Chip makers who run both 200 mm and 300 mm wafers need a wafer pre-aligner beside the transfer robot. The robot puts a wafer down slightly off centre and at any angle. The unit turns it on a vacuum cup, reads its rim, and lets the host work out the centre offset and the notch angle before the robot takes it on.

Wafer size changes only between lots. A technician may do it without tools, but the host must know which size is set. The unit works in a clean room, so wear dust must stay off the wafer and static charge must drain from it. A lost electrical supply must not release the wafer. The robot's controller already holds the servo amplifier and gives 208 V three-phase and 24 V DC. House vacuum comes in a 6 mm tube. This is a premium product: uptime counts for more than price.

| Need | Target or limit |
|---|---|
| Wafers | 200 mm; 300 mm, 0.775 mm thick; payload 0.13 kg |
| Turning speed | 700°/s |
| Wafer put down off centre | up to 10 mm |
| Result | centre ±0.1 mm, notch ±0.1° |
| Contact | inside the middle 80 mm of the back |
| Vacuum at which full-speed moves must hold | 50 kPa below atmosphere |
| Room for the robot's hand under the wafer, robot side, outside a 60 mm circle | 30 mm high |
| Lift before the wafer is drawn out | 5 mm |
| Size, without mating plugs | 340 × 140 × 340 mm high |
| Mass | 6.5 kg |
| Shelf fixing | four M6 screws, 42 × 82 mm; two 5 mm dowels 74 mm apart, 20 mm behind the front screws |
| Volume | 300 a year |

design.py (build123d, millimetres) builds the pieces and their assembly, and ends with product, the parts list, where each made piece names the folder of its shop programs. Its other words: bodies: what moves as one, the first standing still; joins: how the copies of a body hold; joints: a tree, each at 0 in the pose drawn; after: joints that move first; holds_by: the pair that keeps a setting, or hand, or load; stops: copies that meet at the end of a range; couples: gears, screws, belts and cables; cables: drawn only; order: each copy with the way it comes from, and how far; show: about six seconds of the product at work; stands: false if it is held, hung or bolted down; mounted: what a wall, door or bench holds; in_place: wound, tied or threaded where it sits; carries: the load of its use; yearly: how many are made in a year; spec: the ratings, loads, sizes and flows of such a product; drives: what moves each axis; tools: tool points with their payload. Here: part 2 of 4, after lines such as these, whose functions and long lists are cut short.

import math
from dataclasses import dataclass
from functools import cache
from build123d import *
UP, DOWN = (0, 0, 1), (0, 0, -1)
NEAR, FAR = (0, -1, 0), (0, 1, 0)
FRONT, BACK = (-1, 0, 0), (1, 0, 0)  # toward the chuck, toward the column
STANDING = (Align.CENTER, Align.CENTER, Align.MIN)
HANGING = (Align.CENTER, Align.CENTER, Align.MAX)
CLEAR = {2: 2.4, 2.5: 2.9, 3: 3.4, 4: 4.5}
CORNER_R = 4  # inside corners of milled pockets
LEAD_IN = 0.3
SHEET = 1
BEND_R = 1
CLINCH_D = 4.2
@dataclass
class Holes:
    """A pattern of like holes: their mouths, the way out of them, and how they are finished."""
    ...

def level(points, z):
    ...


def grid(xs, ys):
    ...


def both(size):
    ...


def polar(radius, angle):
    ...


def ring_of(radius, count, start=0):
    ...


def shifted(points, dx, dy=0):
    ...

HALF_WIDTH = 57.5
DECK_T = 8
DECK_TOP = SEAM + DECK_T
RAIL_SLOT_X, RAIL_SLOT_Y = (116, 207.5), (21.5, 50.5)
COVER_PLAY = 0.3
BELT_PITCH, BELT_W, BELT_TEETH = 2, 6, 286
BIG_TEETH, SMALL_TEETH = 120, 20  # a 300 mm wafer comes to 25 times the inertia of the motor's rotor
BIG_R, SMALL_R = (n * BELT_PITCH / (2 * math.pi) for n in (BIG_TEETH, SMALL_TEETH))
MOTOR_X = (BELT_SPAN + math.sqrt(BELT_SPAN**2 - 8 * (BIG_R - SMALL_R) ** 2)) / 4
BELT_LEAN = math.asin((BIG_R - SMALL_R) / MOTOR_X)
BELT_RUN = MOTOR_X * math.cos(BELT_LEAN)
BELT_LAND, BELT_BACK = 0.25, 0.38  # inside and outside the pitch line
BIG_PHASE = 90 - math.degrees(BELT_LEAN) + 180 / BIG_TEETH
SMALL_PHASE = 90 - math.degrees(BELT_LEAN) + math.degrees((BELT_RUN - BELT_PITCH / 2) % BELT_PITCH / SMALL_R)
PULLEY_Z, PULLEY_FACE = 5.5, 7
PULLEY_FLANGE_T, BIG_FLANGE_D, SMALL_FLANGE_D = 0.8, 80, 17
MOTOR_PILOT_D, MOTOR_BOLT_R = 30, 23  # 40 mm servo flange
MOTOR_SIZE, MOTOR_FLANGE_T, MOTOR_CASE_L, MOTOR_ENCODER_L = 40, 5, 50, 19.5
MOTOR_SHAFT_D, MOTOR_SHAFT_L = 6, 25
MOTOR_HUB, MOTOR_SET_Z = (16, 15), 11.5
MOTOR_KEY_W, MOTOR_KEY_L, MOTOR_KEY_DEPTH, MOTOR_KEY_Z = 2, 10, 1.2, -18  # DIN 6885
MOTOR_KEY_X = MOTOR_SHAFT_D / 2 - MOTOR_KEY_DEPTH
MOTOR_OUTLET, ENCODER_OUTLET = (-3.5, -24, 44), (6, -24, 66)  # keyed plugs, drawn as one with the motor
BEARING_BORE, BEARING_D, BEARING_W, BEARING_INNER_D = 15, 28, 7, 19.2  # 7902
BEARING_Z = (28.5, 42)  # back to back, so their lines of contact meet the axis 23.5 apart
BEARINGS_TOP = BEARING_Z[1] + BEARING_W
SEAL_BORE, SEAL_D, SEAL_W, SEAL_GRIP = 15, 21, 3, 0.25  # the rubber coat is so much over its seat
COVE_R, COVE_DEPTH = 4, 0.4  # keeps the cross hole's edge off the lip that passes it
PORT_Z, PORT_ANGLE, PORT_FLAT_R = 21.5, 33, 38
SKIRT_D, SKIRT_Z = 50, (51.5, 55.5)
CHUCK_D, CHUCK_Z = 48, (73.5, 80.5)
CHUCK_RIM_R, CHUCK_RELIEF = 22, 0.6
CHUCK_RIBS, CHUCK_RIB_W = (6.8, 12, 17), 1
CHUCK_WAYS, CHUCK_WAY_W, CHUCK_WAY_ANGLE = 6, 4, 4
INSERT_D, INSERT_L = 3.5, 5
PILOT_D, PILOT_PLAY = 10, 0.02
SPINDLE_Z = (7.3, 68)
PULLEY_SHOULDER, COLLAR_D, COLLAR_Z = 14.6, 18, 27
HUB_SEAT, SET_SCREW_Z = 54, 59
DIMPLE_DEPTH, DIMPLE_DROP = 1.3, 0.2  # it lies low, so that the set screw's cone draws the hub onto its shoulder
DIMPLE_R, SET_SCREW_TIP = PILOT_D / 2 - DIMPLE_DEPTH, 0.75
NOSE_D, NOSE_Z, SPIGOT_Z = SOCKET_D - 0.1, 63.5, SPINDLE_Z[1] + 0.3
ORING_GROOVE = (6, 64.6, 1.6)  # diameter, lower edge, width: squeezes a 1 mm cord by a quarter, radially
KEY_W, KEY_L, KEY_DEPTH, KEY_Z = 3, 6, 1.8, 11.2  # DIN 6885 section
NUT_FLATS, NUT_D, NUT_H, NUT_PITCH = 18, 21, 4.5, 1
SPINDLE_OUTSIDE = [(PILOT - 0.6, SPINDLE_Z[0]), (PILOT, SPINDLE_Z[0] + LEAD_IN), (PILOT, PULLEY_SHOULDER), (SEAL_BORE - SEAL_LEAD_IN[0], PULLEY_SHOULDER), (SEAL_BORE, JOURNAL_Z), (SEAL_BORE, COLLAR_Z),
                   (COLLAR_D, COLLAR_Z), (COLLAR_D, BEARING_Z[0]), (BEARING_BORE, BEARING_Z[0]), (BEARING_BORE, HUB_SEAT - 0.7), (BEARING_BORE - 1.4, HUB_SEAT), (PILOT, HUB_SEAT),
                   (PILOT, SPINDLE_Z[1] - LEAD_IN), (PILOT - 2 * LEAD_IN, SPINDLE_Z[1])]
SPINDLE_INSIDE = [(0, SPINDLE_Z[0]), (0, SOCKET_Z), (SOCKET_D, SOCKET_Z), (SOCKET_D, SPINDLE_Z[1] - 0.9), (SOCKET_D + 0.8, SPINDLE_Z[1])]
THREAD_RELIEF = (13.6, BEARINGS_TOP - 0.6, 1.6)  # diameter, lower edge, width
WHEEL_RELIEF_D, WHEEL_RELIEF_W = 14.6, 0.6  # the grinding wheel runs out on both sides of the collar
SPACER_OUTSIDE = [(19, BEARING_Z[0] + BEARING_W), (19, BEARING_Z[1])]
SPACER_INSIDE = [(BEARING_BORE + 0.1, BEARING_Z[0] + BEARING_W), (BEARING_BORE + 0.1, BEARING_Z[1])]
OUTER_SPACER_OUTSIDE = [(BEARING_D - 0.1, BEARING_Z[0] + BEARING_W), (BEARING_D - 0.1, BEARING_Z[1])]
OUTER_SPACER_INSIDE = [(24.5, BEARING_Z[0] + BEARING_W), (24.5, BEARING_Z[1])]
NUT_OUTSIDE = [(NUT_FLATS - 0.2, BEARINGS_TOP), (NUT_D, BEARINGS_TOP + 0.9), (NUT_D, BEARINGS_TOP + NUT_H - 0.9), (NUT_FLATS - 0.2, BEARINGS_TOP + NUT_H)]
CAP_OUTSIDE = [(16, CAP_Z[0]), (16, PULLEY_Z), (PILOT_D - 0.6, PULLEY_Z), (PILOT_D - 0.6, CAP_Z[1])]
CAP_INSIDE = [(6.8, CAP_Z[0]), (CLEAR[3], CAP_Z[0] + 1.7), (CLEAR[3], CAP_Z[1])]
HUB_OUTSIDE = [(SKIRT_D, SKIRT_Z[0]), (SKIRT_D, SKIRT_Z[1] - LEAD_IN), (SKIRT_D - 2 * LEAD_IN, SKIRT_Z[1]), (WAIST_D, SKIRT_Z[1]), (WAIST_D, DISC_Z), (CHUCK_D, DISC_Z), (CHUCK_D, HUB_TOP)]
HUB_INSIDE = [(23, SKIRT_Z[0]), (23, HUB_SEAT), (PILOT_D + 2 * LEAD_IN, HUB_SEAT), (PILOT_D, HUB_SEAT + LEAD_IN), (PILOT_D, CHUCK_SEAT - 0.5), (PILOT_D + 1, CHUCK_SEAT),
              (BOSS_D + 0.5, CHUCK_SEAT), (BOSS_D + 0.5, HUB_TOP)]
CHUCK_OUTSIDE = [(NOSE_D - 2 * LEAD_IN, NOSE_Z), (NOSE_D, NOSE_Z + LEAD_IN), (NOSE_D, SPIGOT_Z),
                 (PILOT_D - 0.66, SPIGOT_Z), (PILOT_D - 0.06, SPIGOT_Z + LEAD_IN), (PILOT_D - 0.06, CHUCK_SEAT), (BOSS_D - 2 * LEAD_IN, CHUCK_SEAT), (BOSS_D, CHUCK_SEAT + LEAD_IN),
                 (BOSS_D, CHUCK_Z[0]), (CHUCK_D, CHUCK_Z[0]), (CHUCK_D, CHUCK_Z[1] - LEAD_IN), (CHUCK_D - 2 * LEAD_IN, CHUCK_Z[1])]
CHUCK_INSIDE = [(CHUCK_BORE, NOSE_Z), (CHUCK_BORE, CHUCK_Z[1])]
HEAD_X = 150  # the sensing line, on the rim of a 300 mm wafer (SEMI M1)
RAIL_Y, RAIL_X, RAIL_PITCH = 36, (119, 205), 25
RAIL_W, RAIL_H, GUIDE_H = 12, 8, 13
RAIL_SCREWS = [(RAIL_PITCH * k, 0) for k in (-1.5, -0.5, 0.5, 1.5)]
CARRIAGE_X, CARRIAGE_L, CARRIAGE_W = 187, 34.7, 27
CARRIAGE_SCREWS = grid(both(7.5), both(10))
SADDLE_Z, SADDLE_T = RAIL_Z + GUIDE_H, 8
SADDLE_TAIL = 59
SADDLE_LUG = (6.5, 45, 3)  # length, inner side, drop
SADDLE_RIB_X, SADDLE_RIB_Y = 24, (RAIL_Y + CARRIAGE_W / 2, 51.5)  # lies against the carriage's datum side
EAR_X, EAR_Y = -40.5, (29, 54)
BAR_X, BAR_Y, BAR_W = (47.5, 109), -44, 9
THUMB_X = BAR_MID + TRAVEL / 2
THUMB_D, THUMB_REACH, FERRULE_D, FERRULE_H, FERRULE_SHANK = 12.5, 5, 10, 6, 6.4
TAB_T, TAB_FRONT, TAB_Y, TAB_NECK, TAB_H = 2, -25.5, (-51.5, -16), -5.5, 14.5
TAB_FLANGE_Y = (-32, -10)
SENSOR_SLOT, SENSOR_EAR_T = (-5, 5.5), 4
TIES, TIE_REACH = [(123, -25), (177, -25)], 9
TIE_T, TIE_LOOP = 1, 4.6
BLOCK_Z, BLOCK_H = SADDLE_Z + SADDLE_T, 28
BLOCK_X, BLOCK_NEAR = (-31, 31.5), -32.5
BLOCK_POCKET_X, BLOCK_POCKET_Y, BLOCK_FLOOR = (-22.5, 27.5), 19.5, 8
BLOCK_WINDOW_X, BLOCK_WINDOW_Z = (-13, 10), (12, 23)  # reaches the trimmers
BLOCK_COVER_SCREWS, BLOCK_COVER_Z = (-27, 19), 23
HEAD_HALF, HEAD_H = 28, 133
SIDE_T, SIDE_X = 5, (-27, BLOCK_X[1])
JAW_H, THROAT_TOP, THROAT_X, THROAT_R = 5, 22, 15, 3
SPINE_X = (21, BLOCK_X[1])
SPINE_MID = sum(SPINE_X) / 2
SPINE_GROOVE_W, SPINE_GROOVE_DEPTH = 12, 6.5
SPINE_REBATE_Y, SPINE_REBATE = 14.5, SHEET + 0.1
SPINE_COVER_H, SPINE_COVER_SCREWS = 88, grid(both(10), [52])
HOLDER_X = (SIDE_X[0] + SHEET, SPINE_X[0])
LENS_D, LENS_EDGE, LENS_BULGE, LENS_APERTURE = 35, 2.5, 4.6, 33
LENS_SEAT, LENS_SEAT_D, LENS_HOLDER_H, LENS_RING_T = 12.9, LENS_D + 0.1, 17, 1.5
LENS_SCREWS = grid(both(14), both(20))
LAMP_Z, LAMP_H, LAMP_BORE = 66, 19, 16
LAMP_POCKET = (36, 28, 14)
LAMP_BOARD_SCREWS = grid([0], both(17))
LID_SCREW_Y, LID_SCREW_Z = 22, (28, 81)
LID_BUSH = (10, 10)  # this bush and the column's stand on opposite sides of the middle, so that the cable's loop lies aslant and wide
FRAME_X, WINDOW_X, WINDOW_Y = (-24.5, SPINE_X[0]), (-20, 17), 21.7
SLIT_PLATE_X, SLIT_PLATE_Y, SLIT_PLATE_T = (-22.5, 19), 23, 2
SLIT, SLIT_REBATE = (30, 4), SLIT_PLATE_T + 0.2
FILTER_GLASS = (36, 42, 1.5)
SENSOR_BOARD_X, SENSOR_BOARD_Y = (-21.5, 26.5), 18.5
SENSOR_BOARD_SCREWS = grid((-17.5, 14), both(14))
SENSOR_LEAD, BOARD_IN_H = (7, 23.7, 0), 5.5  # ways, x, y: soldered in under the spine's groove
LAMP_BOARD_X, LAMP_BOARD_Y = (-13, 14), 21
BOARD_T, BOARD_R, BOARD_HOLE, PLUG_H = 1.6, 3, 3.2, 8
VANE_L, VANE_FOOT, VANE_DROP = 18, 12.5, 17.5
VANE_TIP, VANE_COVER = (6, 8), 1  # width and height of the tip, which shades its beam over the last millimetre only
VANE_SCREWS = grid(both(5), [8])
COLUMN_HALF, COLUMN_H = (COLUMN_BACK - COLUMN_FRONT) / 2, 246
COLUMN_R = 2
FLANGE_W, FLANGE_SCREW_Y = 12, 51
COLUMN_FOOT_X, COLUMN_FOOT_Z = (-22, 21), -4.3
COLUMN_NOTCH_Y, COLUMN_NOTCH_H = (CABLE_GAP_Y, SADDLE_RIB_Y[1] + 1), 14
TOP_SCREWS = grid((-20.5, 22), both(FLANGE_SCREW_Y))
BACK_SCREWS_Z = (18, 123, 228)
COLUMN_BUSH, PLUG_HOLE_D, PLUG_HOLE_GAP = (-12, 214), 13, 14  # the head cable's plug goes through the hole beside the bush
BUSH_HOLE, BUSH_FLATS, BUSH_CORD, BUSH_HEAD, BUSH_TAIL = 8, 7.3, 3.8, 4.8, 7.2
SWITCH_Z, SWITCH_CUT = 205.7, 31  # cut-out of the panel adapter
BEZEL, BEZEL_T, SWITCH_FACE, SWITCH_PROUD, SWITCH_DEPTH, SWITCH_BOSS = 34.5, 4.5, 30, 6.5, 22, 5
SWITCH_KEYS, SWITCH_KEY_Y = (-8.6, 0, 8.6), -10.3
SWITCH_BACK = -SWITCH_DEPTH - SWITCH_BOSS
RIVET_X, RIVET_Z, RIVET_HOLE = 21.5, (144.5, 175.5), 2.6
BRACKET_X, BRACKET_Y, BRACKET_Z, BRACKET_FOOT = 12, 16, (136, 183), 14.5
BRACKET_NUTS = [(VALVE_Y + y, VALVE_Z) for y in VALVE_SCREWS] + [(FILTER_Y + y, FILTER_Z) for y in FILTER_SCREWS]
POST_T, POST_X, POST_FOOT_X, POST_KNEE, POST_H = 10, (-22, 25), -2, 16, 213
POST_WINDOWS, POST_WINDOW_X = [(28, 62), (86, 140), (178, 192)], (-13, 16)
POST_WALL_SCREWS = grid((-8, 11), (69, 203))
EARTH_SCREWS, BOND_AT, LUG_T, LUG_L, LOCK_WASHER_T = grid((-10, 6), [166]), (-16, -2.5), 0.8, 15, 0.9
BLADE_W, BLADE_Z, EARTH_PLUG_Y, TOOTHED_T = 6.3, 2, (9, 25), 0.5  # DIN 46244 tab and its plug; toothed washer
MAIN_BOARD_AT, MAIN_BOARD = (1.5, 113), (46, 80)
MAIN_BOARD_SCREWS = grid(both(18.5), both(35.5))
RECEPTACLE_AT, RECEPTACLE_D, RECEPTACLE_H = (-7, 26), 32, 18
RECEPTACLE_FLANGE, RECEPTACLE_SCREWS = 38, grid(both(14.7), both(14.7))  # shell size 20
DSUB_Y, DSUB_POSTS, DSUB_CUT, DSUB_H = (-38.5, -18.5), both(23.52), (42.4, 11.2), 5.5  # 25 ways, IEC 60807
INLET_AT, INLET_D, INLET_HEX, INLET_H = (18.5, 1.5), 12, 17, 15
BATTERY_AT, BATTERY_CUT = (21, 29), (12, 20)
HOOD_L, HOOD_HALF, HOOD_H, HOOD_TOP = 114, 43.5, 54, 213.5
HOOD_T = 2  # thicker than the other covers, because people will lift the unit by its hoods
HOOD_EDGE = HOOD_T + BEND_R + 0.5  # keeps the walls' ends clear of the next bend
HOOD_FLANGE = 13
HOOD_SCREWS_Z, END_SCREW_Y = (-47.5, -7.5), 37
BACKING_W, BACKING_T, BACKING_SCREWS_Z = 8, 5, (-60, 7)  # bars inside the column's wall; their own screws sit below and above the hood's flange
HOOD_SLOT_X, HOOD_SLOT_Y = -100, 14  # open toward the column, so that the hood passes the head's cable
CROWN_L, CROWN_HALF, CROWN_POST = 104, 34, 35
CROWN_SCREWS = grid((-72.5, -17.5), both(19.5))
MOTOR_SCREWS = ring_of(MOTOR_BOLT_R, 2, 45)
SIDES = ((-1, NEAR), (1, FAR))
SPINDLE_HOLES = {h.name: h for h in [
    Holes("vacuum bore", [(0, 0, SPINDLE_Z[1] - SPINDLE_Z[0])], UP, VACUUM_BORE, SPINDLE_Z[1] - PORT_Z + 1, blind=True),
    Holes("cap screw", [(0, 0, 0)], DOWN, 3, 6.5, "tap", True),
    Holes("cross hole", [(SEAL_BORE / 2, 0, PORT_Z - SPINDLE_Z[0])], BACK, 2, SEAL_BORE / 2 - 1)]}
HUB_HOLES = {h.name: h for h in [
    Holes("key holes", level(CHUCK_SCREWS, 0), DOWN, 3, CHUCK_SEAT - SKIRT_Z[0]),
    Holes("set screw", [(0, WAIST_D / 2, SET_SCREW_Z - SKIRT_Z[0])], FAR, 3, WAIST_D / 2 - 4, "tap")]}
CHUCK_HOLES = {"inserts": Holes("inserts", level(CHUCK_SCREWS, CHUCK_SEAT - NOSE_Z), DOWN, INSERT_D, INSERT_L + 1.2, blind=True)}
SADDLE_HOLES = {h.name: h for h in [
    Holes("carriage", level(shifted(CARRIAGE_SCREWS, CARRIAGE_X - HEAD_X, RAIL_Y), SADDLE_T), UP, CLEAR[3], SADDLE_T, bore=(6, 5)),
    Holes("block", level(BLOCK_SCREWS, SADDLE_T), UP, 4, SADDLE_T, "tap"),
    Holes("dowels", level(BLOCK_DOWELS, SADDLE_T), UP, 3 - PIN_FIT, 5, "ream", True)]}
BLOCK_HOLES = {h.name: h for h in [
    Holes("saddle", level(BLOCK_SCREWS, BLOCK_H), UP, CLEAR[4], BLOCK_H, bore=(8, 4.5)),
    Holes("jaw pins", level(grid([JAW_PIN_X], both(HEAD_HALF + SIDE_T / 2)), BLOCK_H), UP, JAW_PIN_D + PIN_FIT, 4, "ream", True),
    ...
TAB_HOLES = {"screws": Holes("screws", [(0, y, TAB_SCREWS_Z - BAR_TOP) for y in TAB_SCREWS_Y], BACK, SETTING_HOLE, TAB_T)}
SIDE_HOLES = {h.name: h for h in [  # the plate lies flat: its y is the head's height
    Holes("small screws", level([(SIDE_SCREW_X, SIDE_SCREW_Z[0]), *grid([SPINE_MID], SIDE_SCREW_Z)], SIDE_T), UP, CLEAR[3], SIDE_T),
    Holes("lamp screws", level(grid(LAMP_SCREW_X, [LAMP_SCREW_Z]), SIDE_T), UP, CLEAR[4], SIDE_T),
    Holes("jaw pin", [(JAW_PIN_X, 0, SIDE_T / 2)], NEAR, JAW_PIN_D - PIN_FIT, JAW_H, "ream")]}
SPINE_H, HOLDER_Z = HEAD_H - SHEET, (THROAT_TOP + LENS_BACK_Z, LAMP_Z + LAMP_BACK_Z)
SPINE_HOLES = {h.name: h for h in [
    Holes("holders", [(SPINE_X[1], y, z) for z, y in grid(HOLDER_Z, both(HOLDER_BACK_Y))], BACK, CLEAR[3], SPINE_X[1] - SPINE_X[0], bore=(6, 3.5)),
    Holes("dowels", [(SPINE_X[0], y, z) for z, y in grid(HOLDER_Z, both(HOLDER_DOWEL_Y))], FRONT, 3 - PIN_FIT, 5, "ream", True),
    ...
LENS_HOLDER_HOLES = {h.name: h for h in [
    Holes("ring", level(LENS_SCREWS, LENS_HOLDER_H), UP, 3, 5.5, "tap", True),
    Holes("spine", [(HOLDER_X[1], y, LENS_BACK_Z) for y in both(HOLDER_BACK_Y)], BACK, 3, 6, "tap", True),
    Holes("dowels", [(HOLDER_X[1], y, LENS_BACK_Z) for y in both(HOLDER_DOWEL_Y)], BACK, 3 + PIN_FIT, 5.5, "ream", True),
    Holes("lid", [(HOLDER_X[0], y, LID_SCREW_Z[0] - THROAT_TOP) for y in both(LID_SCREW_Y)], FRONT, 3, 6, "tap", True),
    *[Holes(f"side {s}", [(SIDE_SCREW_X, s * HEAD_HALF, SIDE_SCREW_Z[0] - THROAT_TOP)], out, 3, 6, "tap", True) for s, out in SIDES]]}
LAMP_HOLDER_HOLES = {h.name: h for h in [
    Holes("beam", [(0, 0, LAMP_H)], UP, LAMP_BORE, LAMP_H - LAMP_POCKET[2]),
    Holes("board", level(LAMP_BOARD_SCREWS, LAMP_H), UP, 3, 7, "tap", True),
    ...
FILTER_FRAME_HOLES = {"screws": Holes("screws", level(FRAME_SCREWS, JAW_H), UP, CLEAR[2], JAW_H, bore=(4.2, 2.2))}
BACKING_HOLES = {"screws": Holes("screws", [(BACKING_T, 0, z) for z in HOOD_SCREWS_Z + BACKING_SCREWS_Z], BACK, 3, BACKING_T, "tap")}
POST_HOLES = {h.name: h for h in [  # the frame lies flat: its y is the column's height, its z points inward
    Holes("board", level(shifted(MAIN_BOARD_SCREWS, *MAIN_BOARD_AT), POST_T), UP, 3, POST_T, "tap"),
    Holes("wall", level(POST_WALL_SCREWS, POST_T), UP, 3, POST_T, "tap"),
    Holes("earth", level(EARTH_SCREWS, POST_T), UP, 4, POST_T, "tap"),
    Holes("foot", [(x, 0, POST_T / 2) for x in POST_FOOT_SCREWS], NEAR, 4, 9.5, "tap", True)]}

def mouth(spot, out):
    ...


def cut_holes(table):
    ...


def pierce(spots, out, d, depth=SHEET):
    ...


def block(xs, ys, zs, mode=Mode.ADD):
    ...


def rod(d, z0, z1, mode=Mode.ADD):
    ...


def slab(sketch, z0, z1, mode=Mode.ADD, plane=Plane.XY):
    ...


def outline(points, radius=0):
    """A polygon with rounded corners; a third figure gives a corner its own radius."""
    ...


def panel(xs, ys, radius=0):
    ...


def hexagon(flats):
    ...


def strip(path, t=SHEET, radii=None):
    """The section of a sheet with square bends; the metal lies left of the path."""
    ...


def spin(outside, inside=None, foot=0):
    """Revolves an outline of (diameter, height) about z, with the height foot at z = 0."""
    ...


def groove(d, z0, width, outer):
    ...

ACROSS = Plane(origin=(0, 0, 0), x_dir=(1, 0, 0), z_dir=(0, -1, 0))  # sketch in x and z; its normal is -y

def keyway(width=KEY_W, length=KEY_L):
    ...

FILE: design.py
def make_spindle():
    """The seals' journal is hardened and ground."""
    foot = SPINDLE_Z[0]
    with BuildPart() as spindle:
        spin(SPINDLE_OUTSIDE, SPINDLE_INSIDE, foot)
        groove(THREAD_RELIEF[0], THREAD_RELIEF[1] - foot, THREAD_RELIEF[2], BEARING_BORE)
        for z in (COLLAR_Z - WHEEL_RELIEF_W, BEARING_Z[0]):
            groove(WHEEL_RELIEF_D, z - foot, WHEEL_RELIEF_W, BEARING_BORE)
        with Locations((0, 0, PORT_Z - foot)):
            Torus(SEAL_BORE / 2 - COVE_DEPTH + COVE_R, COVE_R, mode=Mode.SUBTRACT)
        with Locations(mouth((DIMPLE_R, 0, SET_SCREW_Z - DIMPLE_DROP - foot), BACK)):
            Cone(0, DIMPLE_DEPTH, DIMPLE_DEPTH, align=STANDING, mode=Mode.SUBTRACT)
        slab(Pos(0, KEY_Z - foot) * keyway(), PILOT_D / 2 - KEY_DEPTH, PILOT_D, Mode.SUBTRACT, Plane.YZ)
        cut_holes(SPINDLE_HOLES)
    return spindle.part


def make_bearing_spacer():
    with BuildPart() as spacer:
        spin(SPACER_OUTSIDE, SPACER_INSIDE, SPACER_OUTSIDE[0][1])
    return spacer.part


def make_outer_spacer():
    """Ground to the inner spacer's length, so that the clamped bearings have their matched preload."""
    with BuildPart() as spacer:
        spin(OUTER_SPACER_OUTSIDE, OUTER_SPACER_INSIDE, OUTER_SPACER_OUTSIDE[0][1])
    return spacer.part


def make_lock_nut():
    """Clamps the inner rings; it is slim enough to turn inside the cone's lip."""
    with BuildPart() as nut:
        spin(NUT_OUTSIDE, foot=BEARINGS_TOP)
        slab(hexagon(NUT_FLATS), 0, NUT_H, Mode.INTERSECT)
        rod(BEARING_BORE, 0, NUT_H, Mode.SUBTRACT)
    return nut.part


def make_pulley_cap():
    with BuildPart() as cap:
        spin(CAP_OUTSIDE, CAP_INSIDE, CAP_OUTSIDE[0][1])
    return cap.part


def make_hub():
    """The holes in its skirt let a key reach the chuck's screws."""
    with BuildPart() as hub:
        spin(HUB_OUTSIDE, HUB_INSIDE, SKIRT_Z[0])
        cut_holes(HUB_HOLES)
    return hub.part


def chuck_ribs():
    """Three rings of ribs, which six ways cross, carry the wafer inside the rim."""
    with BuildSketch() as ribs:
        for r in CHUCK_RIBS[::-1]:
            Circle(r + CHUCK_RIB_W / 2)
            Circle(r - CHUCK_RIB_W / 2, mode=Mode.SUBTRACT)
        with PolarLocations(CHUCK_RIM_R / 2, CHUCK_WAYS, CHUCK_WAY_ANGLE):
            Rectangle(CHUCK_RIM_R, CHUCK_WAY_W, mode=Mode.SUBTRACT)
    return ribs.sketch


def make_chuck():
    """Its nose plugs into the spindle's end; brass inserts take its screws."""
    top = CHUCK_Z[1] - NOSE_Z
    with BuildPart() as chuck:
        spin(CHUCK_OUTSIDE, CHUCK_INSIDE, NOSE_Z)
        groove(ORING_GROOVE[0], ORING_GROOVE[1] - NOSE_Z, ORING_GROOVE[2], NOSE_D)
        rod(2 * CHUCK_RIM_R, top - CHUCK_RELIEF, top, Mode.SUBTRACT)
        slab(chuck_ribs(), top - CHUCK_RELIEF, top)
        cut_holes(CHUCK_HOLES)
    return chuck.part


# ================================================================ sensor head
def saddle_plan():
    y0, y1, (near, far) = RAIL_SLOT_Y[0], SADDLE_RIB_Y[1], EAR_Y
    return outline([(EAR_X, near + 1), (BLOCK_X[0] + 6, near + 1, CORNER_R), (BLOCK_X[0] + 6, y0), (SADDLE_TAIL, y0), (SADDLE_TAIL, y1), (BLOCK_X[1], y1, CORNER_R), (BLOCK_X[1] - 6, far), (EAR_X, far)])


def saddle_lug():
    return panel((EAR_X, EAR_X + SADDLE_LUG[0]), (SADDLE_LUG[1], EAR_Y[1]))


def saddle_rib():
    return saddle_plan() & panel((SADDLE_RIB_X, SADDLE_TAIL), (SADDLE_RIB_Y[0], EAR_Y[1]))


def make_saddle():
    """Lies on the rail's carriage, which its rib squares it to; its lug and its tail meet the two stop pins."""
    with BuildPart() as saddle:
        slab(saddle_plan(), 0, SADDLE_T)
        slab(saddle_lug(), -SADDLE_LUG[2], 0)
        slab(saddle_rib(), -SADDLE_LUG[2], 0)
        cut_holes(SADDLE_HOLES)
    return saddle.part


def block_plan():
    return outline([(BLOCK_X[0], BLOCK_NEAR), (BLOCK_X[1], BLOCK_NEAR), (BLOCK_X[1], EAR_Y[1]), (EAR_X, EAR_Y[1]), (EAR_X, EAR_Y[0]), (BLOCK_X[0], EAR_Y[0], CORNER_R + 0.5)])


def block_pocket():
    return panel(BLOCK_POCKET_X, both(BLOCK_POCKET_Y), CORNER_R + 0.5)


def block_window():
    return panel(BLOCK_WINDOW_X, BLOCK_WINDOW_Z, CORNER_R)


def make_head_block():
    with BuildPart() as head:
        slab(block_plan(), 0, BLOCK_H)
        slab(block_pocket(), BLOCK_FLOOR, BLOCK_H, Mode.SUBTRACT)
        slab(block_window(), BLOCK_POCKET_Y, -BLOCK_NEAR, Mode.SUBTRACT, ACROSS)
        cut_holes(BLOCK_HOLES)
    return head.part


def make_block_cover():
    with BuildPart() as cover:
        slab(panel(BLOCK_X, (0.5, BLOCK_H - 0.5), 1), 0, SHEET)
        pierce(level(grid(BLOCK_COVER_SCREWS, [BLOCK_COVER_Z]), SHEET), UP, CLEAR[3])
    return cover.part


def side_plan():
    x0, x1 = SIDE_X
    return outline([(x0, 0), (x1, 0), (x1, HEAD_H), (x0, HEAD_H), (x0, THROAT_TOP), (THROAT_X, THROAT_TOP, THROAT_R), (THROAT_X, JAW_H, THROAT_R), (x0, JAW_H)])


def make_side_plate():
    with BuildPart() as plate:
        slab(side_plan(), 0, SIDE_T)
        cut_holes(SIDE_HOLES)
    return plate.part


def make_spine():
    """The back of the throat. It carries lens and lamp on dowels, and the sensor lead in a covered groove."""
    with BuildPart() as spine:
        block(SPINE_X, both(HEAD_HALF), (0, SPINE_H))
        for half, depth in ((SPINE_REBATE_Y, SPINE_REBATE), (SPINE_GROOVE_W / 2, SPINE_GROOVE_DEPTH)):
            block((SPINE_X[0], SPINE_X[0] + depth), both(half), (0, SPINE_H), Mode.SUBTRACT)
        cut_holes(SPINE_HOLES)
    return spine.part


def make_spine_cover():
    """Keeps room light and dust out of the groove, and so off the line sensor."""
    with BuildPart() as cover:
        slab(panel(both(SPINE_REBATE_Y - 0.2), (0, SPINE_COVER_H)), 0, SHEET)
        pierce(level(SPINE_COVER_SCREWS, SHEET), UP, CLEAR[3])
    return cover.part


def make_lens_holder():
    with BuildPart() as holder:
        block(HOLDER_X, both(HEAD_HALF), (0, LENS_HOLDER_H))
        rod(LENS_APERTURE, 0, LENS_SEAT, Mode.SUBTRACT)
        rod(LENS_SEAT_D, LENS_SEAT, LENS_HOLDER_H, Mode.SUBTRACT)
        cut_holes(LENS_HOLDER_HOLES)
    return holder.part


def make_lens_ring():
    with BuildPart() as ring:
        slab(panel(both(19.5), both(25), CORNER_R), 0, LENS_RING_T)
        rod(LENS_APERTURE - 2, 0, LENS_RING_T, Mode.SUBTRACT)
        pierce(level(LENS_SCREWS, LENS_RING_T), UP, CLEAR[3], LENS_RING_T)
    return ring.part


def lamp_pocket():
    return panel(both(LAMP_POCKET[0] / 2), both(LAMP_POCKET[1] / 2), CORNER_R + 0.5)


def make_lamp_holder():
    with BuildPart() as holder:
        block(HOLDER_X, both(HEAD_HALF), (0, LAMP_H))
        slab(lamp_pocket(), 0, LAMP_POCKET[2], Mode.SUBTRACT)
        cut_holes(LAMP_HOLDER_HOLES)
    return holder.part


def bush_hole(slot):
    """The hole of a strain relief bush, with a slot of that length through which the cable is laid in."""
    with BuildSketch() as hole:
        Circle(BUSH_HOLE / 2)
        Rectangle(BUSH_HOLE, BUSH_FLATS, mode=Mode.INTERSECT)
        Rectangle(slot, BUSH_CORD + 0.4, align=(Align.MIN, Align.CENTER))
    return hole.sketch


def make_head_lid():
    """Closes the head's front and top. Origin: the sensing line, on the block."""
    half = HEAD_HALF - 0.2
    with BuildPart() as lid:
        slab(strip([(SIDE_X[1], HEAD_H), (SIDE_X[0], HEAD_H), (SIDE_X[0], THROAT_TOP)]), -half, half, plane=ACROSS)
        pierce([(SIDE_X[0], y, z) for y, z in grid(both(LID_SCREW_Y), LID_SCREW_Z)], FRONT, CLEAR[3])
        pierce(level(grid([SPINE_MID], both(LID_SCREW_Y)), HEAD_H), UP, CLEAR[3])
        slab(Pos(*LID_BUSH) * bush_hole(SIDE_X[1]), HEAD_H - SHEET, HEAD_H, Mode.SUBTRACT)
    return lid.part


def frame_plan():
    return panel(FRAME_X, both(HEAD_HALF - 0.2))


def frame_window():
    return panel(WINDOW_X, both(WINDOW_Y), THROAT_R)


def frame_rebate():
    return panel(SLIT_PLATE_X, both(SLIT_PLATE_Y), THROAT_R)


def make_filter_frame():
    with BuildPart() as frame:
        slab(frame_plan(), 0, JAW_H)
        slab(frame_window(), 0, JAW_H, Mode.SUBTRACT)
        slab(frame_rebate(), 0, SLIT_REBATE, Mode.SUBTRACT)
        cut_holes(FILTER_FRAME_HOLES)
    return frame.part


def make_slit_plate():
    with BuildPart() as plate:
        slab(panel((SLIT_PLATE_X[0] + 0.2, SLIT_PLATE_X[1] - 0.2), both(SLIT_PLATE_Y - 0.2), THROAT_R), 0, SLIT_PLATE_T)
        slab(panel(both(SLIT[0] / 2), both(SLIT[1] / 2), 1), 0, SLIT_PLATE_T, Mode.SUBTRACT)
    return plate.part


def bent_tab():
    """Origin: the block's front face, at the height of the lock bar's top."""
    root = -2 * TAB_T
    with BuildPart() as tab:
        slab(strip([(root - 1, 0), (0, 0), (0, TAB_H)], TAB_T, [TAB_T]), -TAB_FLANGE_Y[1], -TAB_FLANGE_Y[0], plane=ACROSS)
        slab(outline([(TAB_FRONT, TAB_Y[0], 3), (TAB_NECK, TAB_Y[0], 3), (TAB_NECK, TAB_FLANGE_Y[0], 1.4), (root, TAB_FLANGE_Y[0]), (root, TAB_FLANGE_Y[1]), (TAB_NECK - 1, TAB_FLANGE_Y[1]),
                      (TAB_NECK - 1, TAB_Y[1], 1), (TAB_FRONT, TAB_Y[1], 3)]), 0, TAB_T)
        pierce([(THUMB_X - HEAD_X - BLOCK_X[0], BAR_Y, TAB_T)], UP, FERRULE_SHANK, TAB_T)
    return tab.part


def make_lock_tab():
    with BuildPart() as tab:
        add(bent_tab())
        cut_holes(TAB_HOLES)
    return tab.part


def make_vane():
    with BuildPart() as vane:
        slab(strip([(VANE_FOOT, 0), (-SHEET / 2, 0), (-SHEET / 2, -VANE_DROP)]), -VANE_L / 2, VANE_L / 2, plane=Plane.YZ)
        for side in both(1):
            block((side * VANE_TIP[0] / 2, side * VANE_L / 2), both(SHEET), (-VANE_DROP, VANE_TIP[1] - VANE_DROP), Mode.SUBTRACT)
        pierce(level(VANE_SCREWS, 0), UP, CLEAR[3])
    return vane.part

def make_board(xs, ys, screws):
    with BuildPart() as board:
        slab(panel(xs, ys, BOARD_R), 0, BOARD_T)
        pierce(level(screws, BOARD_T), UP, BOARD_HOLE, BOARD_T)
    return board.part


def make_sensor_board():
    return make_board(SENSOR_BOARD_X, both(SENSOR_BOARD_Y), SENSOR_BOARD_SCREWS)


def make_lamp_board():
    return make_board(LAMP_BOARD_X, both(LAMP_BOARD_Y), LAMP_BOARD_SCREWS)


def make_interface_board():
    return make_board(both(MAIN_BOARD[0] / 2), both(MAIN_BOARD[1] / 2), MAIN_BOARD_SCREWS)


# ================================================================ column and hoods
def make_column_cover():
    x, y, lip, shoulder = COLUMN_HALF, HALF_WIDTH, HALF_WIDTH - FLANGE_W, COLUMN_H - 3
    flat = (-x + COLUMN_R + SHEET + 0.5, x - BEND_R - SHEET - 0.5)
    with BuildPart() as cover:
        slab(strip([(x, lip), (x, y), (-x, y), (-x, -y), (x, -y), (x, -lip)], radii=[BEND_R, COLUMN_R, COLUMN_R, BEND_R]), 0, shoulder)
        block((-x, -x + SHEET), both(y - 4.5), (shoulder, COLUMN_H))
        slab(strip([(y, shoulder), (y, COLUMN_H), (lip, COLUMN_H)]), *flat, plane=Plane.YZ)
        slab(strip([(-lip, COLUMN_H), (-y, COLUMN_H), (-y, shoulder)]), *flat, plane=Plane.YZ)
        for side, out in SIDES:  # skirts beside the deck
            block(flat, (side * y, side * (y - SHEET)), (-DECK_T, 0))
            pierce([(at, side * y, COLUMN_FOOT_Z) for at in COLUMN_FOOT_X], out, CLEAR[3])
        slab(panel(COLUMN_NOTCH_Y, both(COLUMN_NOTCH_H), 2), -x, -x + SHEET, Mode.SUBTRACT, Plane.YZ)
        block(both(SWITCH_CUT / 2), (-y, -y + SHEET), [SWITCH_Z + dz for dz in both(SWITCH_CUT / 2)], Mode.SUBTRACT)
        pierce(level(TOP_SCREWS, COLUMN_H), UP, CLINCH_D)
        pierce([(x, v, z) for v, z in grid(both(FLANGE_SCREW_Y), BACK_SCREWS_Z)], BACK, CLINCH_D)
        pierce([(-x, v, HOOD_TOP - DECK_TOP + z) for v, z in grid(both(FLANGE_SCREW_Y - 1), HOOD_SCREWS_Z + BACKING_SCREWS_Z)], FRONT, CLEAR[3])
        slab(Pos(*COLUMN_BUSH) * bush_hole(PLUG_HOLE_GAP), -x, -x + SHEET, Mode.SUBTRACT, Plane.YZ)
        pierce([(-x, COLUMN_BUSH[0] + PLUG_HOLE_GAP, COLUMN_BUSH[1])], FRONT, PLUG_HOLE_D)
        pierce([(RIVET_X, -y, z) for z in RIVET_Z], NEAR, RIVET_HOLE)
        pierce([(u, y, z) for u, z in POST_WALL_SCREWS], FAR, CLEAR[3])
    return cover.part


def back_plan():
    return panel(both(HALF_WIDTH), (0, COLUMN_H - 0.5), 1)


def make_back_cover():
    with BuildPart() as cover:
        slab(back_plan(), 0, SHEET)
        pierce(level(BACK_SCREWS, SHEET), UP, CLEAR[3])
    return cover.part


def d_shape(length, width, radius):
    lean = width * math.tan(math.radians(10))
    return outline([(-length / 2, -width / 2), (length / 2, -width / 2), (length / 2 - lean, width / 2), (-length / 2 + lean, width / 2)], radius)


def make_top_plate():
    with BuildPart() as plate:
        slab(panel(both(COLUMN_HALF + 0.5), both(HALF_WIDTH), 1), 0, SHEET)
        pierce(level(TOP_SCREWS + shifted(RECEPTACLE_SCREWS, *RECEPTACLE_AT), SHEET), UP, CLEAR[3])
        pierce(level(grid(DSUB_POSTS, DSUB_Y), SHEET), UP, 3.1)
        pierce(level([RECEPTACLE_AT], SHEET), UP, RECEPTACLE_D + 0.5)
        pierce(level([INLET_AT], SHEET), UP, INLET_D + 0.3)
        pierce(level([BOND_AT], SHEET), UP, 4)
        for y in DSUB_Y:
            slab(Pos(0, y) * d_shape(*DSUB_CUT, 3), 0, SHEET, Mode.SUBTRACT)
        slab(Pos(*BATTERY_AT) * panel(both(BATTERY_CUT[0] / 2), both(BATTERY_CUT[1] / 2)), 0, SHEET, Mode.SUBTRACT)
    return plate.part


def post_plan():
    x0, x1 = POST_X
    return outline([(POST_FOOT_X, 0), (x1, 0), (x1, POST_H, 2), (x0, POST_H, 2), (x0, POST_KNEE, 2), (POST_FOOT_X, POST_KNEE, CORNER_R + 0.5)])


def post_window(ys):
    return panel(POST_WINDOW_X, ys, CORNER_R + 0.5)


def make_column_frame():
    """Stiffens the column, and carries the interface board and the earth screws."""
    with BuildPart() as post:
        slab(post_plan(), 0, POST_T)
        for ys in POST_WINDOWS:
            slab(post_window(ys), 0, POST_T, Mode.SUBTRACT)
        cut_holes(POST_HOLES)
    return post.part


def make_valve_bracket():
    wall = SHEET - HALF_WIDTH
    with BuildPart() as bracket:
        slab(strip([(BRACKET_X, BRACKET_Y), (BRACKET_X, wall), (BRACKET_X + BRACKET_FOOT, wall)]), 0, BRACKET_Z[1] - BRACKET_Z[0])
        pierce([(RIVET_X, wall, z - BRACKET_Z[0]) for z in RIVET_Z], NEAR, RIVET_HOLE)
        pierce([(BRACKET_X, y, z - BRACKET_Z[0]) for y, z in BRACKET_NUTS], FRONT, CLINCH_D)
    return bracket.part


def make_backing_bar():
    """Stiffens the column's wall behind the lower hood's screws. Origin: the wall's inner face, at the height of that hood's top."""
    low, high = BACKING_SCREWS_Z
    with BuildPart() as bar:
        block((0, BACKING_T), both(BACKING_W / 2), (low - 5.5, high + 5.5))
        cut_holes(BACKING_HOLES)
    return bar.part


def make_lower_hood():
    """Strong enough to lift the unit by. Origin: its top, at the column's face."""
    y, ends, sides = HOOD_HALF, (-HOOD_L + HOOD_EDGE, -HOOD_EDGE), (-HOOD_H, -HOOD_EDGE)
    with BuildPart() as hood:
        slab(strip([(y, -HOOD_H), (y, 0), (-y, 0), (-y, -HOOD_H)], HOOD_T), *ends, plane=Plane.YZ)
        wall = strip([(0, y + HOOD_FLANGE), (0, y - HOOD_T), (-HOOD_L + HOOD_T, y - HOOD_T), (-HOOD_L + HOOD_T, y - FLANGE_W + 0.5)][::-1], HOOD_T)
        slab(wall, *sides)
        slab(wall.mirror(Plane.XZ), *sides)
        ears = hood.edges().filter_by(Axis.X).group_by(Axis.Y)
        fillet(ears[0] + ears[-1], 3)
        slab(panel((HOOD_SLOT_X, CORNER_R), both(HOOD_SLOT_Y), CORNER_R), -HOOD_T, 0, Mode.SUBTRACT)
        pierce(level(CROWN_SCREWS, 0), UP, CLEAR[3], HOOD_T)
        pierce([(0, v, z) for v, z in grid(both(FLANGE_SCREW_Y - 1), HOOD_SCREWS_Z)], BACK, CLEAR[3], HOOD_T)
        pierce([(-HOOD_L, v, z) for v, z in grid(both(END_SCREW_Y), HOOD_SCREWS_Z)], FRONT, CLINCH_D, HOOD_T)
    return hood.part


def make_hood_end():
    with BuildPart() as plate:
        slab(panel(both(HOOD_HALF), (-HOOD_H + 0.5, 0), 1), 0, SHEET)
        pierce(level(grid(both(END_SCREW_Y), HOOD_SCREWS_Z), SHEET), UP, CLEAR[3])
    return plate.part


def make_upper_hood():
    """Covers the loop of the head's cable. Origin: the lower hood's top, at the column's face."""
    y, top, foot = CROWN_HALF, CROWN_POST + HOOD_T, 0.3
    with BuildPart() as hood:
        slab(strip([(y, foot), (y, top), (-y, top), (-y, foot)], HOOD_T), -CROWN_L + HOOD_EDGE, -COVER_PLAY, plane=Plane.YZ)
        for side in both(1):
            block((-CROWN_L + HOOD_T + COVER_PLAY, -CROWN_L + HOOD_EDGE), (side * y, side * (y - HOOD_T)), (foot, top - HOOD_EDGE))
        slab(strip([(-CROWN_L + HOOD_EDGE + 1.5, top), (-CROWN_L, top), (-CROWN_L, foot)], HOOD_T), -y + HOOD_EDGE, y - HOOD_EDGE, plane=ACROSS)
        block((-CROWN_L, -CROWN_L + HOOD_T), both(y), (foot, top - HOOD_EDGE))
        pierce(level(CROWN_SCREWS, top), UP, CLEAR[3], HOOD_T)
    return hood.part


# ================================================================ bought parts
def shank(d, length):
    spin([(0.76 * d, -length), (d, 0.12 * d - length), (d, 0)])


def cross_recess(top, size):
    for angle in (0, 90):
        with Locations(Location((0, 0, top), (0, 0, angle))):
            Box(size, size / 4, size / 2.4, align=HANGING, mode=Mode.SUBTRACT)


def dome(d, rim, height, z=0):
    with BuildSketch(Plane.XZ) as section:
        with BuildLine():
            Polyline((0, z + height), (0, z), (d / 2, z), (d / 2, z + rim))
            TangentArc((0, z + height), (d / 2, z + rim), tangent=(1, 0))
        make_face()
    revolve(section.sketch, Axis.Z)


@cache
def make_cap_screw(d, length):  # ISO 4762
    head, key = {2: (3.8, 1.5), 2.5: (4.5, 2), 3: (5.5, 2.5), 4: (7, 3)}[d]
    with BuildPart() as screw:
        shank(d, length)
        spin([(head, 0), (head, 0.9 * d), (head - 0.17 * d, d)])
        slab(hexagon(key), 0.45 * d, d, Mode.SUBTRACT)
    return screw.part


@cache
def make_button_screw(d, length):  # ISO 7380
    head, height, key = {2.5: (4.7, 1.4, 1.5), 3: (5.7, 1.65, 2)}[d]
    with BuildPart() as screw:
        shank(d, length)
        spin([(head, 0), (head, 0.15 * height), (0.91 * head, 0.4 * height), (0.42 * head, height)])
        slab(hexagon(key), 0.35 * height, height, Mode.SUBTRACT)
    return screw.part


@cache
def make_truss_screw(length):  # JIS B 1111, M3
    with BuildPart() as screw:
        shank(3, length)
        dome(6.9, 0.3, 1.9)
        cross_recess(1.9, 3)
    return screw.part


@cache
def make_pan_screw(length):  # ISO 7045, M3
    with BuildPart() as screw:
        shank(3, length)
        spin([(5.6, 0), (5.6, 1.08), (3.2, 2.4)])
        cross_recess(2.4, 3)
    return screw.part


@cache
def make_sunk_screw(length, cross=False):  # M3: ISO 7046 with a cross recess, or ISO 10642
    head = 5.5 if cross else 6.72
    with BuildPart() as screw:
        spin([(2.4, -length), (3, 0.3 - length), (3, (3 - head) / 2), (head, 0)])
        if cross:
            cross_recess(0, 3)
        else:
            slab(hexagon(2), -1.3, 0, Mode.SUBTRACT)
    return screw.part


@cache
def make_set_screw(length):  # ISO 4026, M3
    with BuildPart() as screw:
        shank(3, length)
        slab(hexagon(1.5), -1.6, 0, Mode.SUBTRACT)
    return screw.part


def make_cone_point_screw(length):  # ISO 4027, M3
    with BuildPart() as screw:
        spin([(SET_SCREW_TIP, -length), (3, (3 - SET_SCREW_TIP) / 2 - length), (3, 0)])
        slab(hexagon(1.5), -1.6, 0, Mode.SUBTRACT)
    return screw.part


@cache
def make_dowel(d, length):  # ISO 2338
    with BuildPart() as pin:
        spin([(0.8 * d, 0), (d, 0.1 * d), (d, length - 0.1 * d), (0.8 * d, length)])
    return pin.part


@cache
def make_ring(bore, d, height):
    with BuildPart() as ring:
        spin([(d, 0), (d, height)], [(bore, 0), (bore, height)])
    return ring.part


def make_insert():  # M2.5
    with BuildPart() as insert:
        spin([(INSERT_D, -INSERT_L), (INSERT_D, 0)], [(2.5, -INSERT_L), (2.5, 0)])
    return insert.part


@cache
def make_clinch_nut():
    with BuildPart() as nut:
        spin([(CLINCH_D, -0.9), (CLINCH_D, 0), (6.3, 0), (6.3, 1.5)], [(3, -0.9), (3, 1.5)])
    return nut.part


@cache
def make_standoff(length, stud=6):
    with BuildPart() as standoff:
        slab(hexagon(5.5), 0, length)
        rod(3, length - min(length - 1, 7), length, Mode.SUBTRACT)
        if stud:
            shank(3, stud)
        else:
            rod(3, 0, 7, Mode.SUBTRACT)
    return standoff.part


def make_rivet():
    with BuildPart() as rivet:
        dome(4.4, 0.05, 1.5)
        mirror(about=Plane.XY.offset(-SHEET))
        rod(2.5, -2 * SHEET, 0)
    return rivet.part


def make_o_ring(bore, cord):
    with BuildPart() as ring:
        Torus((bore + cord) / 2, cord / 2)
    return ring.part


def make_cable_bush():
    """Its two halves close on the cable, and snap behind the sheet."""
    with BuildPart() as bush:
        spin([(BUSH_HOLE - 1.8, -BUSH_TAIL), (BUSH_HOLE + 1, -SHEET), (BUSH_HOLE - 0.1, -SHEET), (BUSH_HOLE - 0.1, 0), (11, 0), (11, BUSH_HEAD - 0.8), (9.4, BUSH_HEAD)])
        for side in both(1):
            block(both(6), (side * (BUSH_FLATS - 0.1) / 2, side * 6), (-BUSH_TAIL, 0), Mode.SUBTRACT)
            block(both(6), (side * 4.85, side * 6), (0, BUSH_HEAD), Mode.SUBTRACT)
        block(both(0.6), both(6), (-BUSH_TAIL, 0), Mode.SUBTRACT)
        rod(BUSH_CORD, -BUSH_TAIL, BUSH_HEAD, Mode.SUBTRACT)
    return bush.part


def make_bearing_ring(bore, d):
    c = LEAD_IN
    with BuildPart() as ring:
        spin([(d - 2 * c, 0), (d, c), (d, BEARING_W - c), (d - 2 * c, BEARING_W)], [(bore + 2 * c, 0), (bore, c), (bore, BEARING_W - c), (bore + 2 * c, BEARING_W)])
    return ring.part


def make_lip_seal():
    with BuildPart() as seal:
        spin([(SEAL_D - 0.6, 0), (SEAL_D + SEAL_GRIP, 0.4), (SEAL_D + SEAL_GRIP, SEAL_W - 0.4), (SEAL_D - 0.6, SEAL_W)],
             [(SEAL_BORE + 1.5, 0), (SEAL_BORE - 0.3, 2.2), (SEAL_BORE + 0.8, 2.8), (SEAL_BORE + 2.6, 1), (SEAL_D - 2, 1), (SEAL_D - 2, SEAL_W)])
    return seal.part


def make_key(width, length):
    with BuildPart() as key:
        slab(keyway(width, length), 0, width, plane=Plane.YZ)
    return key.part


def pulley_teeth(teeth):
    tip = teeth * BELT_PITCH / (2 * math.pi) - BELT_LAND
    with BuildSketch() as wheel:
        Circle(tip)
        with PolarLocations(tip, teeth):
            Polygon((0.2, 0.75), (-0.5, 0.55), (-0.78, 0.25), (-0.78, -0.25), (-0.5, -0.55), (0.2, -0.75), align=None, mode=Mode.SUBTRACT)
    return wheel.sketch


def make_spindle_pulley():
    length = PULLEY_SHOULDER - PULLEY_Z
    with BuildPart() as pulley:
        slab(Rot(0, 0, BIG_PHASE) * pulley_teeth(BIG_TEETH), 0, PULLEY_FACE)
        for z in (-PULLEY_FLANGE_T, PULLEY_FACE):
            spin(*[[(d, z), (d, z + PULLEY_FLANGE_T)] for d in (BIG_FLANGE_D, BIG_FLANGE_D - 12)])
        spin([(17, PULLEY_FACE), (17, length)])
        rod(PILOT_D, 0, length, Mode.SUBTRACT)
        with Locations((0, 0, length)):
            Cone(PILOT_D / 2, PILOT_D / 2 + LEAD_IN, LEAD_IN, align=HANGING, mode=Mode.SUBTRACT)
        block(both(KEY_W / 2), (0, PILOT_D / 2 + 1.4), (0, length), Mode.SUBTRACT)
    return pulley.part


def make_motor_pulley():
    with BuildPart() as pulley:
        slab(Rot(0, 0, SMALL_PHASE) * pulley_teeth(SMALL_TEETH), 0, PULLEY_FACE)
        for z in (-PULLEY_FLANGE_T, PULLEY_FACE):
            rod(SMALL_FLANGE_D, z, z + PULLEY_FLANGE_T)
        rod(MOTOR_HUB[0], PULLEY_FACE, MOTOR_HUB[1])
        rod(MOTOR_SHAFT_D, -1, MOTOR_HUB[1], Mode.SUBTRACT)
        pierce([(MOTOR_HUB[0] / 2, 0, MOTOR_SET_Z)], BACK, 3, MOTOR_HUB[0] / 2)
        block((0, MOTOR_SHAFT_D / 2 + 1), both(MOTOR_KEY_W / 2), (-1, MOTOR_HUB[1]), Mode.SUBTRACT)
    return pulley.part


def belt_point(s, h):
    """The point s along the belt, clockwise from the top of the large pulley, h outside the pitch line."""
    a, small_wrap = BELT_LEAN, SMALL_R * (math.pi - 2 * BELT_LEAN)
    if s < BELT_RUN:
        return ((BIG_R + h) * math.sin(a) + s * math.cos(a), (BIG_R + h) * math.cos(a) - s * math.sin(a))
    if (s := s - BELT_RUN) < small_wrap:
        return shifted([polar(SMALL_R + h, 90 - math.degrees(a + s / SMALL_R))], MOTOR_X)[0]
    if (s := s - small_wrap) < BELT_RUN:
        return (MOTOR_X + (SMALL_R + h) * math.sin(a) - s * math.cos(a), -(SMALL_R + h) * math.cos(a) - s * math.sin(a))
    return polar(BIG_R + h, math.degrees(a - (s - BELT_RUN) / BIG_R) - 90)


def make_belt():
    tooth = [(-0.65, 0), (-0.3, 0.7), (0.3, 0.7), (0.65, 0)]
    inside = [belt_point((k + 0.5) * BELT_PITCH + u, -BELT_LAND - depth) for k in range(BELT_TEETH) for u, depth in tooth]
    a, b = belt_point(0, BELT_BACK), belt_point(BELT_RUN, BELT_BACK)
    with BuildPart() as belt:
        with BuildLine() as back:
            Line(a, b)
            ThreePointArc(b, (MOTOR_X + SMALL_R + BELT_BACK, 0), (b[0], -b[1]))
            Line((b[0], -b[1]), (a[0], -a[1]))
            ThreePointArc((a[0], -a[1]), (-BIG_R - BELT_BACK, 0), a)
        extrude(Face(back.wire(), [Wire.make_polygon(level(inside, 0))]), amount=BELT_W, dir=UP)
    return belt.part


def make_motor_case():
    half = MOTOR_SIZE / 2
    with BuildPart() as case:
        slab(panel(both(half), both(half), 2), 0, MOTOR_CASE_L)
        pierce(level(ring_of(MOTOR_BOLT_R + 1.5, 4, 45), MOTOR_CASE_L), UP, 11.5, MOTOR_CASE_L - MOTOR_FLANGE_T)
        pierce(level(MOTOR_SCREWS, MOTOR_FLANGE_T), UP, 4.3, MOTOR_FLANGE_T)
        spin([(MOTOR_PILOT_D - 0.6, -2.5), (MOTOR_PILOT_D - 0.02, -2.2), (MOTOR_PILOT_D - 0.02, 0)])
        rod(MOTOR_SHAFT_D + 0.1, -2.5, MOTOR_CASE_L, Mode.SUBTRACT)
        x, y, z = MOTOR_OUTLET
        block((x - 4, x + 4), (y - 4, -half), (z - 12, z))
    return case.part


def make_motor_encoder():
    with BuildPart() as encoder:
        spin([(37, MOTOR_CASE_L), (37, MOTOR_CASE_L + MOTOR_ENCODER_L - 2), (33, MOTOR_CASE_L + MOTOR_ENCODER_L)], foot=MOTOR_CASE_L)
        x, y, z = ENCODER_OUTLET
        block((x - 4, x + 4), (y - 4, -12), (z - MOTOR_CASE_L - 12, z - MOTOR_CASE_L))
    return encoder.part


def make_motor_shaft():
    with BuildPart() as shaft:
        spin([(MOTOR_SHAFT_D - 0.6, -MOTOR_SHAFT_L), (MOTOR_SHAFT_D, LEAD_IN - MOTOR_SHAFT_L), (MOTOR_SHAFT_D, MOTOR_CASE_L - 0.1)])
        slab(Pos(0, MOTOR_KEY_Z) * keyway(MOTOR_KEY_W, MOTOR_KEY_L), MOTOR_KEY_X, MOTOR_SHAFT_D, Mode.SUBTRACT, Plane.YZ)
    return shaft.part


def rail_section(play):
    w, h = RAIL_W / 2 + play, RAIL_H
    half = [(w, -play), (w, 0.45 * h), (w - 1, 0.58 * h), (w - 1, 0.68 * h), (w, 0.8 * h), (w, h + play)]
    return outline(half + [(-y, z) for y, z in half[::-1]])


def make_rail():
    with BuildPart() as rail:
        slab(rail_section(0), *both((RAIL_X[1] - RAIL_X[0]) / 2), plane=Plane.YZ)
        cut_holes({"": Holes("", level(RAIL_SCREWS, RAIL_H), UP, 3.5, RAIL_H, bore=(6, 4.5))})
    return rail.part


def make_carriage():
    with BuildPart() as carriage:
        block(both(10.85), both(CARRIAGE_W / 2), (3, GUIDE_H))
        block(both(CARRIAGE_L / 2), both(CARRIAGE_W / 2 - 0.4), (3, GUIDE_H - 0.5))
        slab(rail_section(0.05), *both(CARRIAGE_L / 2), Mode.SUBTRACT, Plane.YZ)
        pierce(level(CARRIAGE_SCREWS, GUIDE_H), UP, 3, 3.5)
    return carriage.part


def make_ferrule():
    with BuildPart() as ferrule:
        spin([(FERRULE_SHANK, -TAB_T + 0.1), (FERRULE_SHANK, 0), (FERRULE_D, 0), (FERRULE_D, FERRULE_H)], [(4.1, -TAB_T + 0.1), (4.1, FERRULE_H)])
    return ferrule.part


def make_thumb_screw():
    with BuildPart() as screw:
        spin([(THUMB_D, -3.5), (THUMB_D, 3), (THUMB_D - 1.2, 3.6)])
        with PolarLocations(THUMB_D / 2, 36):
            Box(0.5, 0.5, 5.6, rotation=(0, 0, 45), mode=Mode.SUBTRACT)
        rod(FERRULE_D + 0.3, -3.5, 0, Mode.SUBTRACT)
        shank(4, FERRULE_H + TAB_T + THUMB_REACH)
        dome(9.5, 0.1, 1.5, 3.6)
        block(both(THUMB_D / 2 - 1.5), both(0.6), (3.7, 6), Mode.SUBTRACT)
    return screw.part


def make_size_sensor():
    x, y = SENSOR_SLOT
    with BuildPart() as sensor:
        slab(outline([(x - 2.5, -4), (4, -4), (9, -1.5), (9, 2.5), (x + 2.5, 4), (x + 2.5, y + 6.5), (x - 2.5, y + 6.5)]), 0, SENSOR_EAR_T)
        for side in both(1):
            block((x - 2.5, x + 1.3), (y + side * 2.5, y + side * 6.5), (SENSOR_EAR_T, 10))
        pierce([(0, 0, SENSOR_EAR_T)], UP, 3.2, SENSOR_EAR_T)
    return sensor.part


def make_cable_tie():
    with BuildPart() as tie:
        slab(outline([(-TIE_REACH - 1.8, -2), (-3, -3.5), (3.5, -3.5, 3), (3.5, 3.5, 3), (-3, 3.5), (-TIE_REACH - 1.8, 2)]), 0, TIE_T)
        with Locations(mouth((-TIE_REACH, 0, TIE_LOOP), BACK)):
            Cylinder(4.4, 3.4)
            Cylinder(3.4, 3.4, mode=Mode.SUBTRACT)
        slab(panel((-TIE_REACH - 2.7, -TIE_REACH + 2.7), (-8, -3.6), 1), TIE_LOOP - 0.6, TIE_LOOP + 5.4)
        pierce([(0, 0, TIE_T)], UP, 3.2, TIE_T)
    return tie.part


def make_lens():
    with BuildPart() as lens:
        dome(LENS_APERTURE - 0.4, 0.05, LENS_BULGE)
        rod(LENS_D, -LENS_EDGE, 0)
    return lens.part


def make_filter_glass():
    with BuildPart() as glass:
        slab(panel(both(FILTER_GLASS[0] / 2), both(FILTER_GLASS[1] / 2), THROAT_R), 0, FILTER_GLASS[2])
    return glass.part


def make_line_sensor():
    with BuildPart() as chip:
        Box(41.6, 10, 4.5, align=STANDING)
        block(both(15.5), both(2), (4.2, 4.5), Mode.SUBTRACT)
    return chip.part


@cache
def make_plug(ways):  # 2 mm pitch header with its keyed plug; ways: in a row
    with BuildPart() as plug:
        Box(2 * ways + 1.9, 4.5, 6, align=STANDING)
        Box(2 * ways + 0.8, 3.6, PLUG_H, align=STANDING)
        block(both(ways - 1.2), (1.8, 2.25), (2, 6), Mode.SUBTRACT)
    return plug.part


def make_board_in(ways):  # 2 mm pitch; crimped on its lead and soldered into the board
    with BuildPart() as housing:
        Box(2 * ways + 1.2, 2.8, BOARD_IN_H, align=STANDING)
    return housing.part


def make_earth_tab():
    with BuildPart() as tab:
        rod(8, 0, LUG_T)
        slab(strip([(0, 0), (6.5, 0), (6.5, BLADE_Z), (EARTH_PLUG_Y[0] + 8, BLADE_Z)], LUG_T, [0.2, 0.2]), *both(BLADE_W / 2), plane=Plane.YZ)
        rod(4.3, 0, LUG_T, Mode.SUBTRACT)
    return tab.part


def make_earth_plug():
    with BuildPart() as plug:
        block(both(4.2), EARTH_PLUG_Y, (BLADE_Z - 1.4, BLADE_Z + LUG_T + 1.4))
        block(both(BLADE_W / 2), (EARTH_PLUG_Y[0], EARTH_PLUG_Y[0] + 8), (BLADE_Z, BLADE_Z + LUG_T), Mode.SUBTRACT)
    return plug.part


def make_toothed_washer():  # DIN 6797 A, M4, pressed flat
    with BuildPart() as washer:
        add(make_ring(4.3, 8, TOOTHED_T))
        with PolarLocations(4, 8):
            block(both(0.9), both(0.6), (0, TOOTHED_T), Mode.SUBTRACT)
    return washer.part


def make_ring_terminal():
    with BuildPart() as lug:
        rod(8, 0, LUG_T)
        block(both(2), (0, 8), (0, LUG_T))
        block(both(2), (7, LUG_L), (0, 4))
        rod(4.3, 0, LUG_T, Mode.SUBTRACT)
    return lug.part


def make_spring_washer():  # DIN 127 B, M4, pressed flat
    with BuildPart() as washer:
        add(make_ring(4.6, 7.6, LOCK_WASHER_T))
        block((0, 4), both(0.15), (0, LOCK_WASHER_T), Mode.SUBTRACT)
    return washer.part


def make_clinch_stud():  # M4
    with BuildPart() as pin:
        spin([(4, 0), (4, 7.5), (3.1, 8)])
    return pin.part


def make_switch_bezel():
    sleeve = SWITCH_CUT / 2 - 0.05
    with BuildPart() as bezel:
        slab(panel(both(BEZEL / 2), both(BEZEL / 2), 1), 0, BEZEL_T)
        chamfer(bezel.edges().group_by(Axis.Z)[-1], 0.6)
        block(both(sleeve), both(sleeve), (-6, 0))
        for side in both(1):  # barbs behind the panel
            slab(outline([(side * sleeve, -SHEET), (side * (sleeve + 0.5), -SHEET), (side * sleeve, -4)]), -4, 4, plane=ACROSS)
        with PolarLocations(BEZEL / 2, 4):  # windows for the switch's catches
            block(both(3), both(2.7), (1, 3), Mode.SUBTRACT)
        slab(panel(both(SWITCH_FACE / 2), both(SWITCH_FACE / 2), 1.5), -6, BEZEL_T, Mode.SUBTRACT)
    return bezel.part


def switch_display():
    return outline([(-11, -3), (-4.8, -3), (-4.3, -5), (4.3, -5), (4.8, -3), (11, -3), (11, 8.3), (-11, 8.3)], 0.4)


def switch_legend():
    return panel(both(12.5), (-6.3, 11.8), 1)


def switch_keys():
    with BuildSketch() as keys:
        with Locations(*grid(SWITCH_KEYS, [SWITCH_KEY_Y])):
            RectangleRounded(7.4, 4.2, 1.5)
    return keys.sketch


def make_switch_body():
    with BuildPart() as body:
        slab(panel(both(SWITCH_FACE / 2), both(SWITCH_FACE / 2), 1.5), -SWITCH_DEPTH, SWITCH_PROUD)
        chamfer(body.edges().group_by(Axis.Z)[-1], 0.9)
        with PolarLocations(SWITCH_FACE / 2, 4):  # catches
            block(both(0.5), both(2.5), (1, 3))
        slab(switch_legend(), SWITCH_PROUD - 0.2, SWITCH_PROUD, Mode.SUBTRACT)
        block((12.8, SWITCH_FACE / 2), (6, 9), (SWITCH_PROUD - 1, SWITCH_PROUD), Mode.SUBTRACT)  # nail notch
        slab(switch_display(), SWITCH_PROUD - 0.7, SWITCH_PROUD, Mode.SUBTRACT)
        slab(switch_keys(), SWITCH_PROUD - 1, SWITCH_PROUD, Mode.SUBTRACT)
        block(both(SWITCH_KEYS[2]), (SWITCH_KEY_Y - 1, SWITCH_KEY_Y + 1), (SWITCH_PROUD - 1, SWITCH_PROUD - 0.5), Mode.SUBTRACT)
        slab(hexagon(12), SWITCH_BACK, -SWITCH_DEPTH)
        rod(5, SWITCH_BACK, SWITCH_BACK + 6, Mode.SUBTRACT)
    return body.part
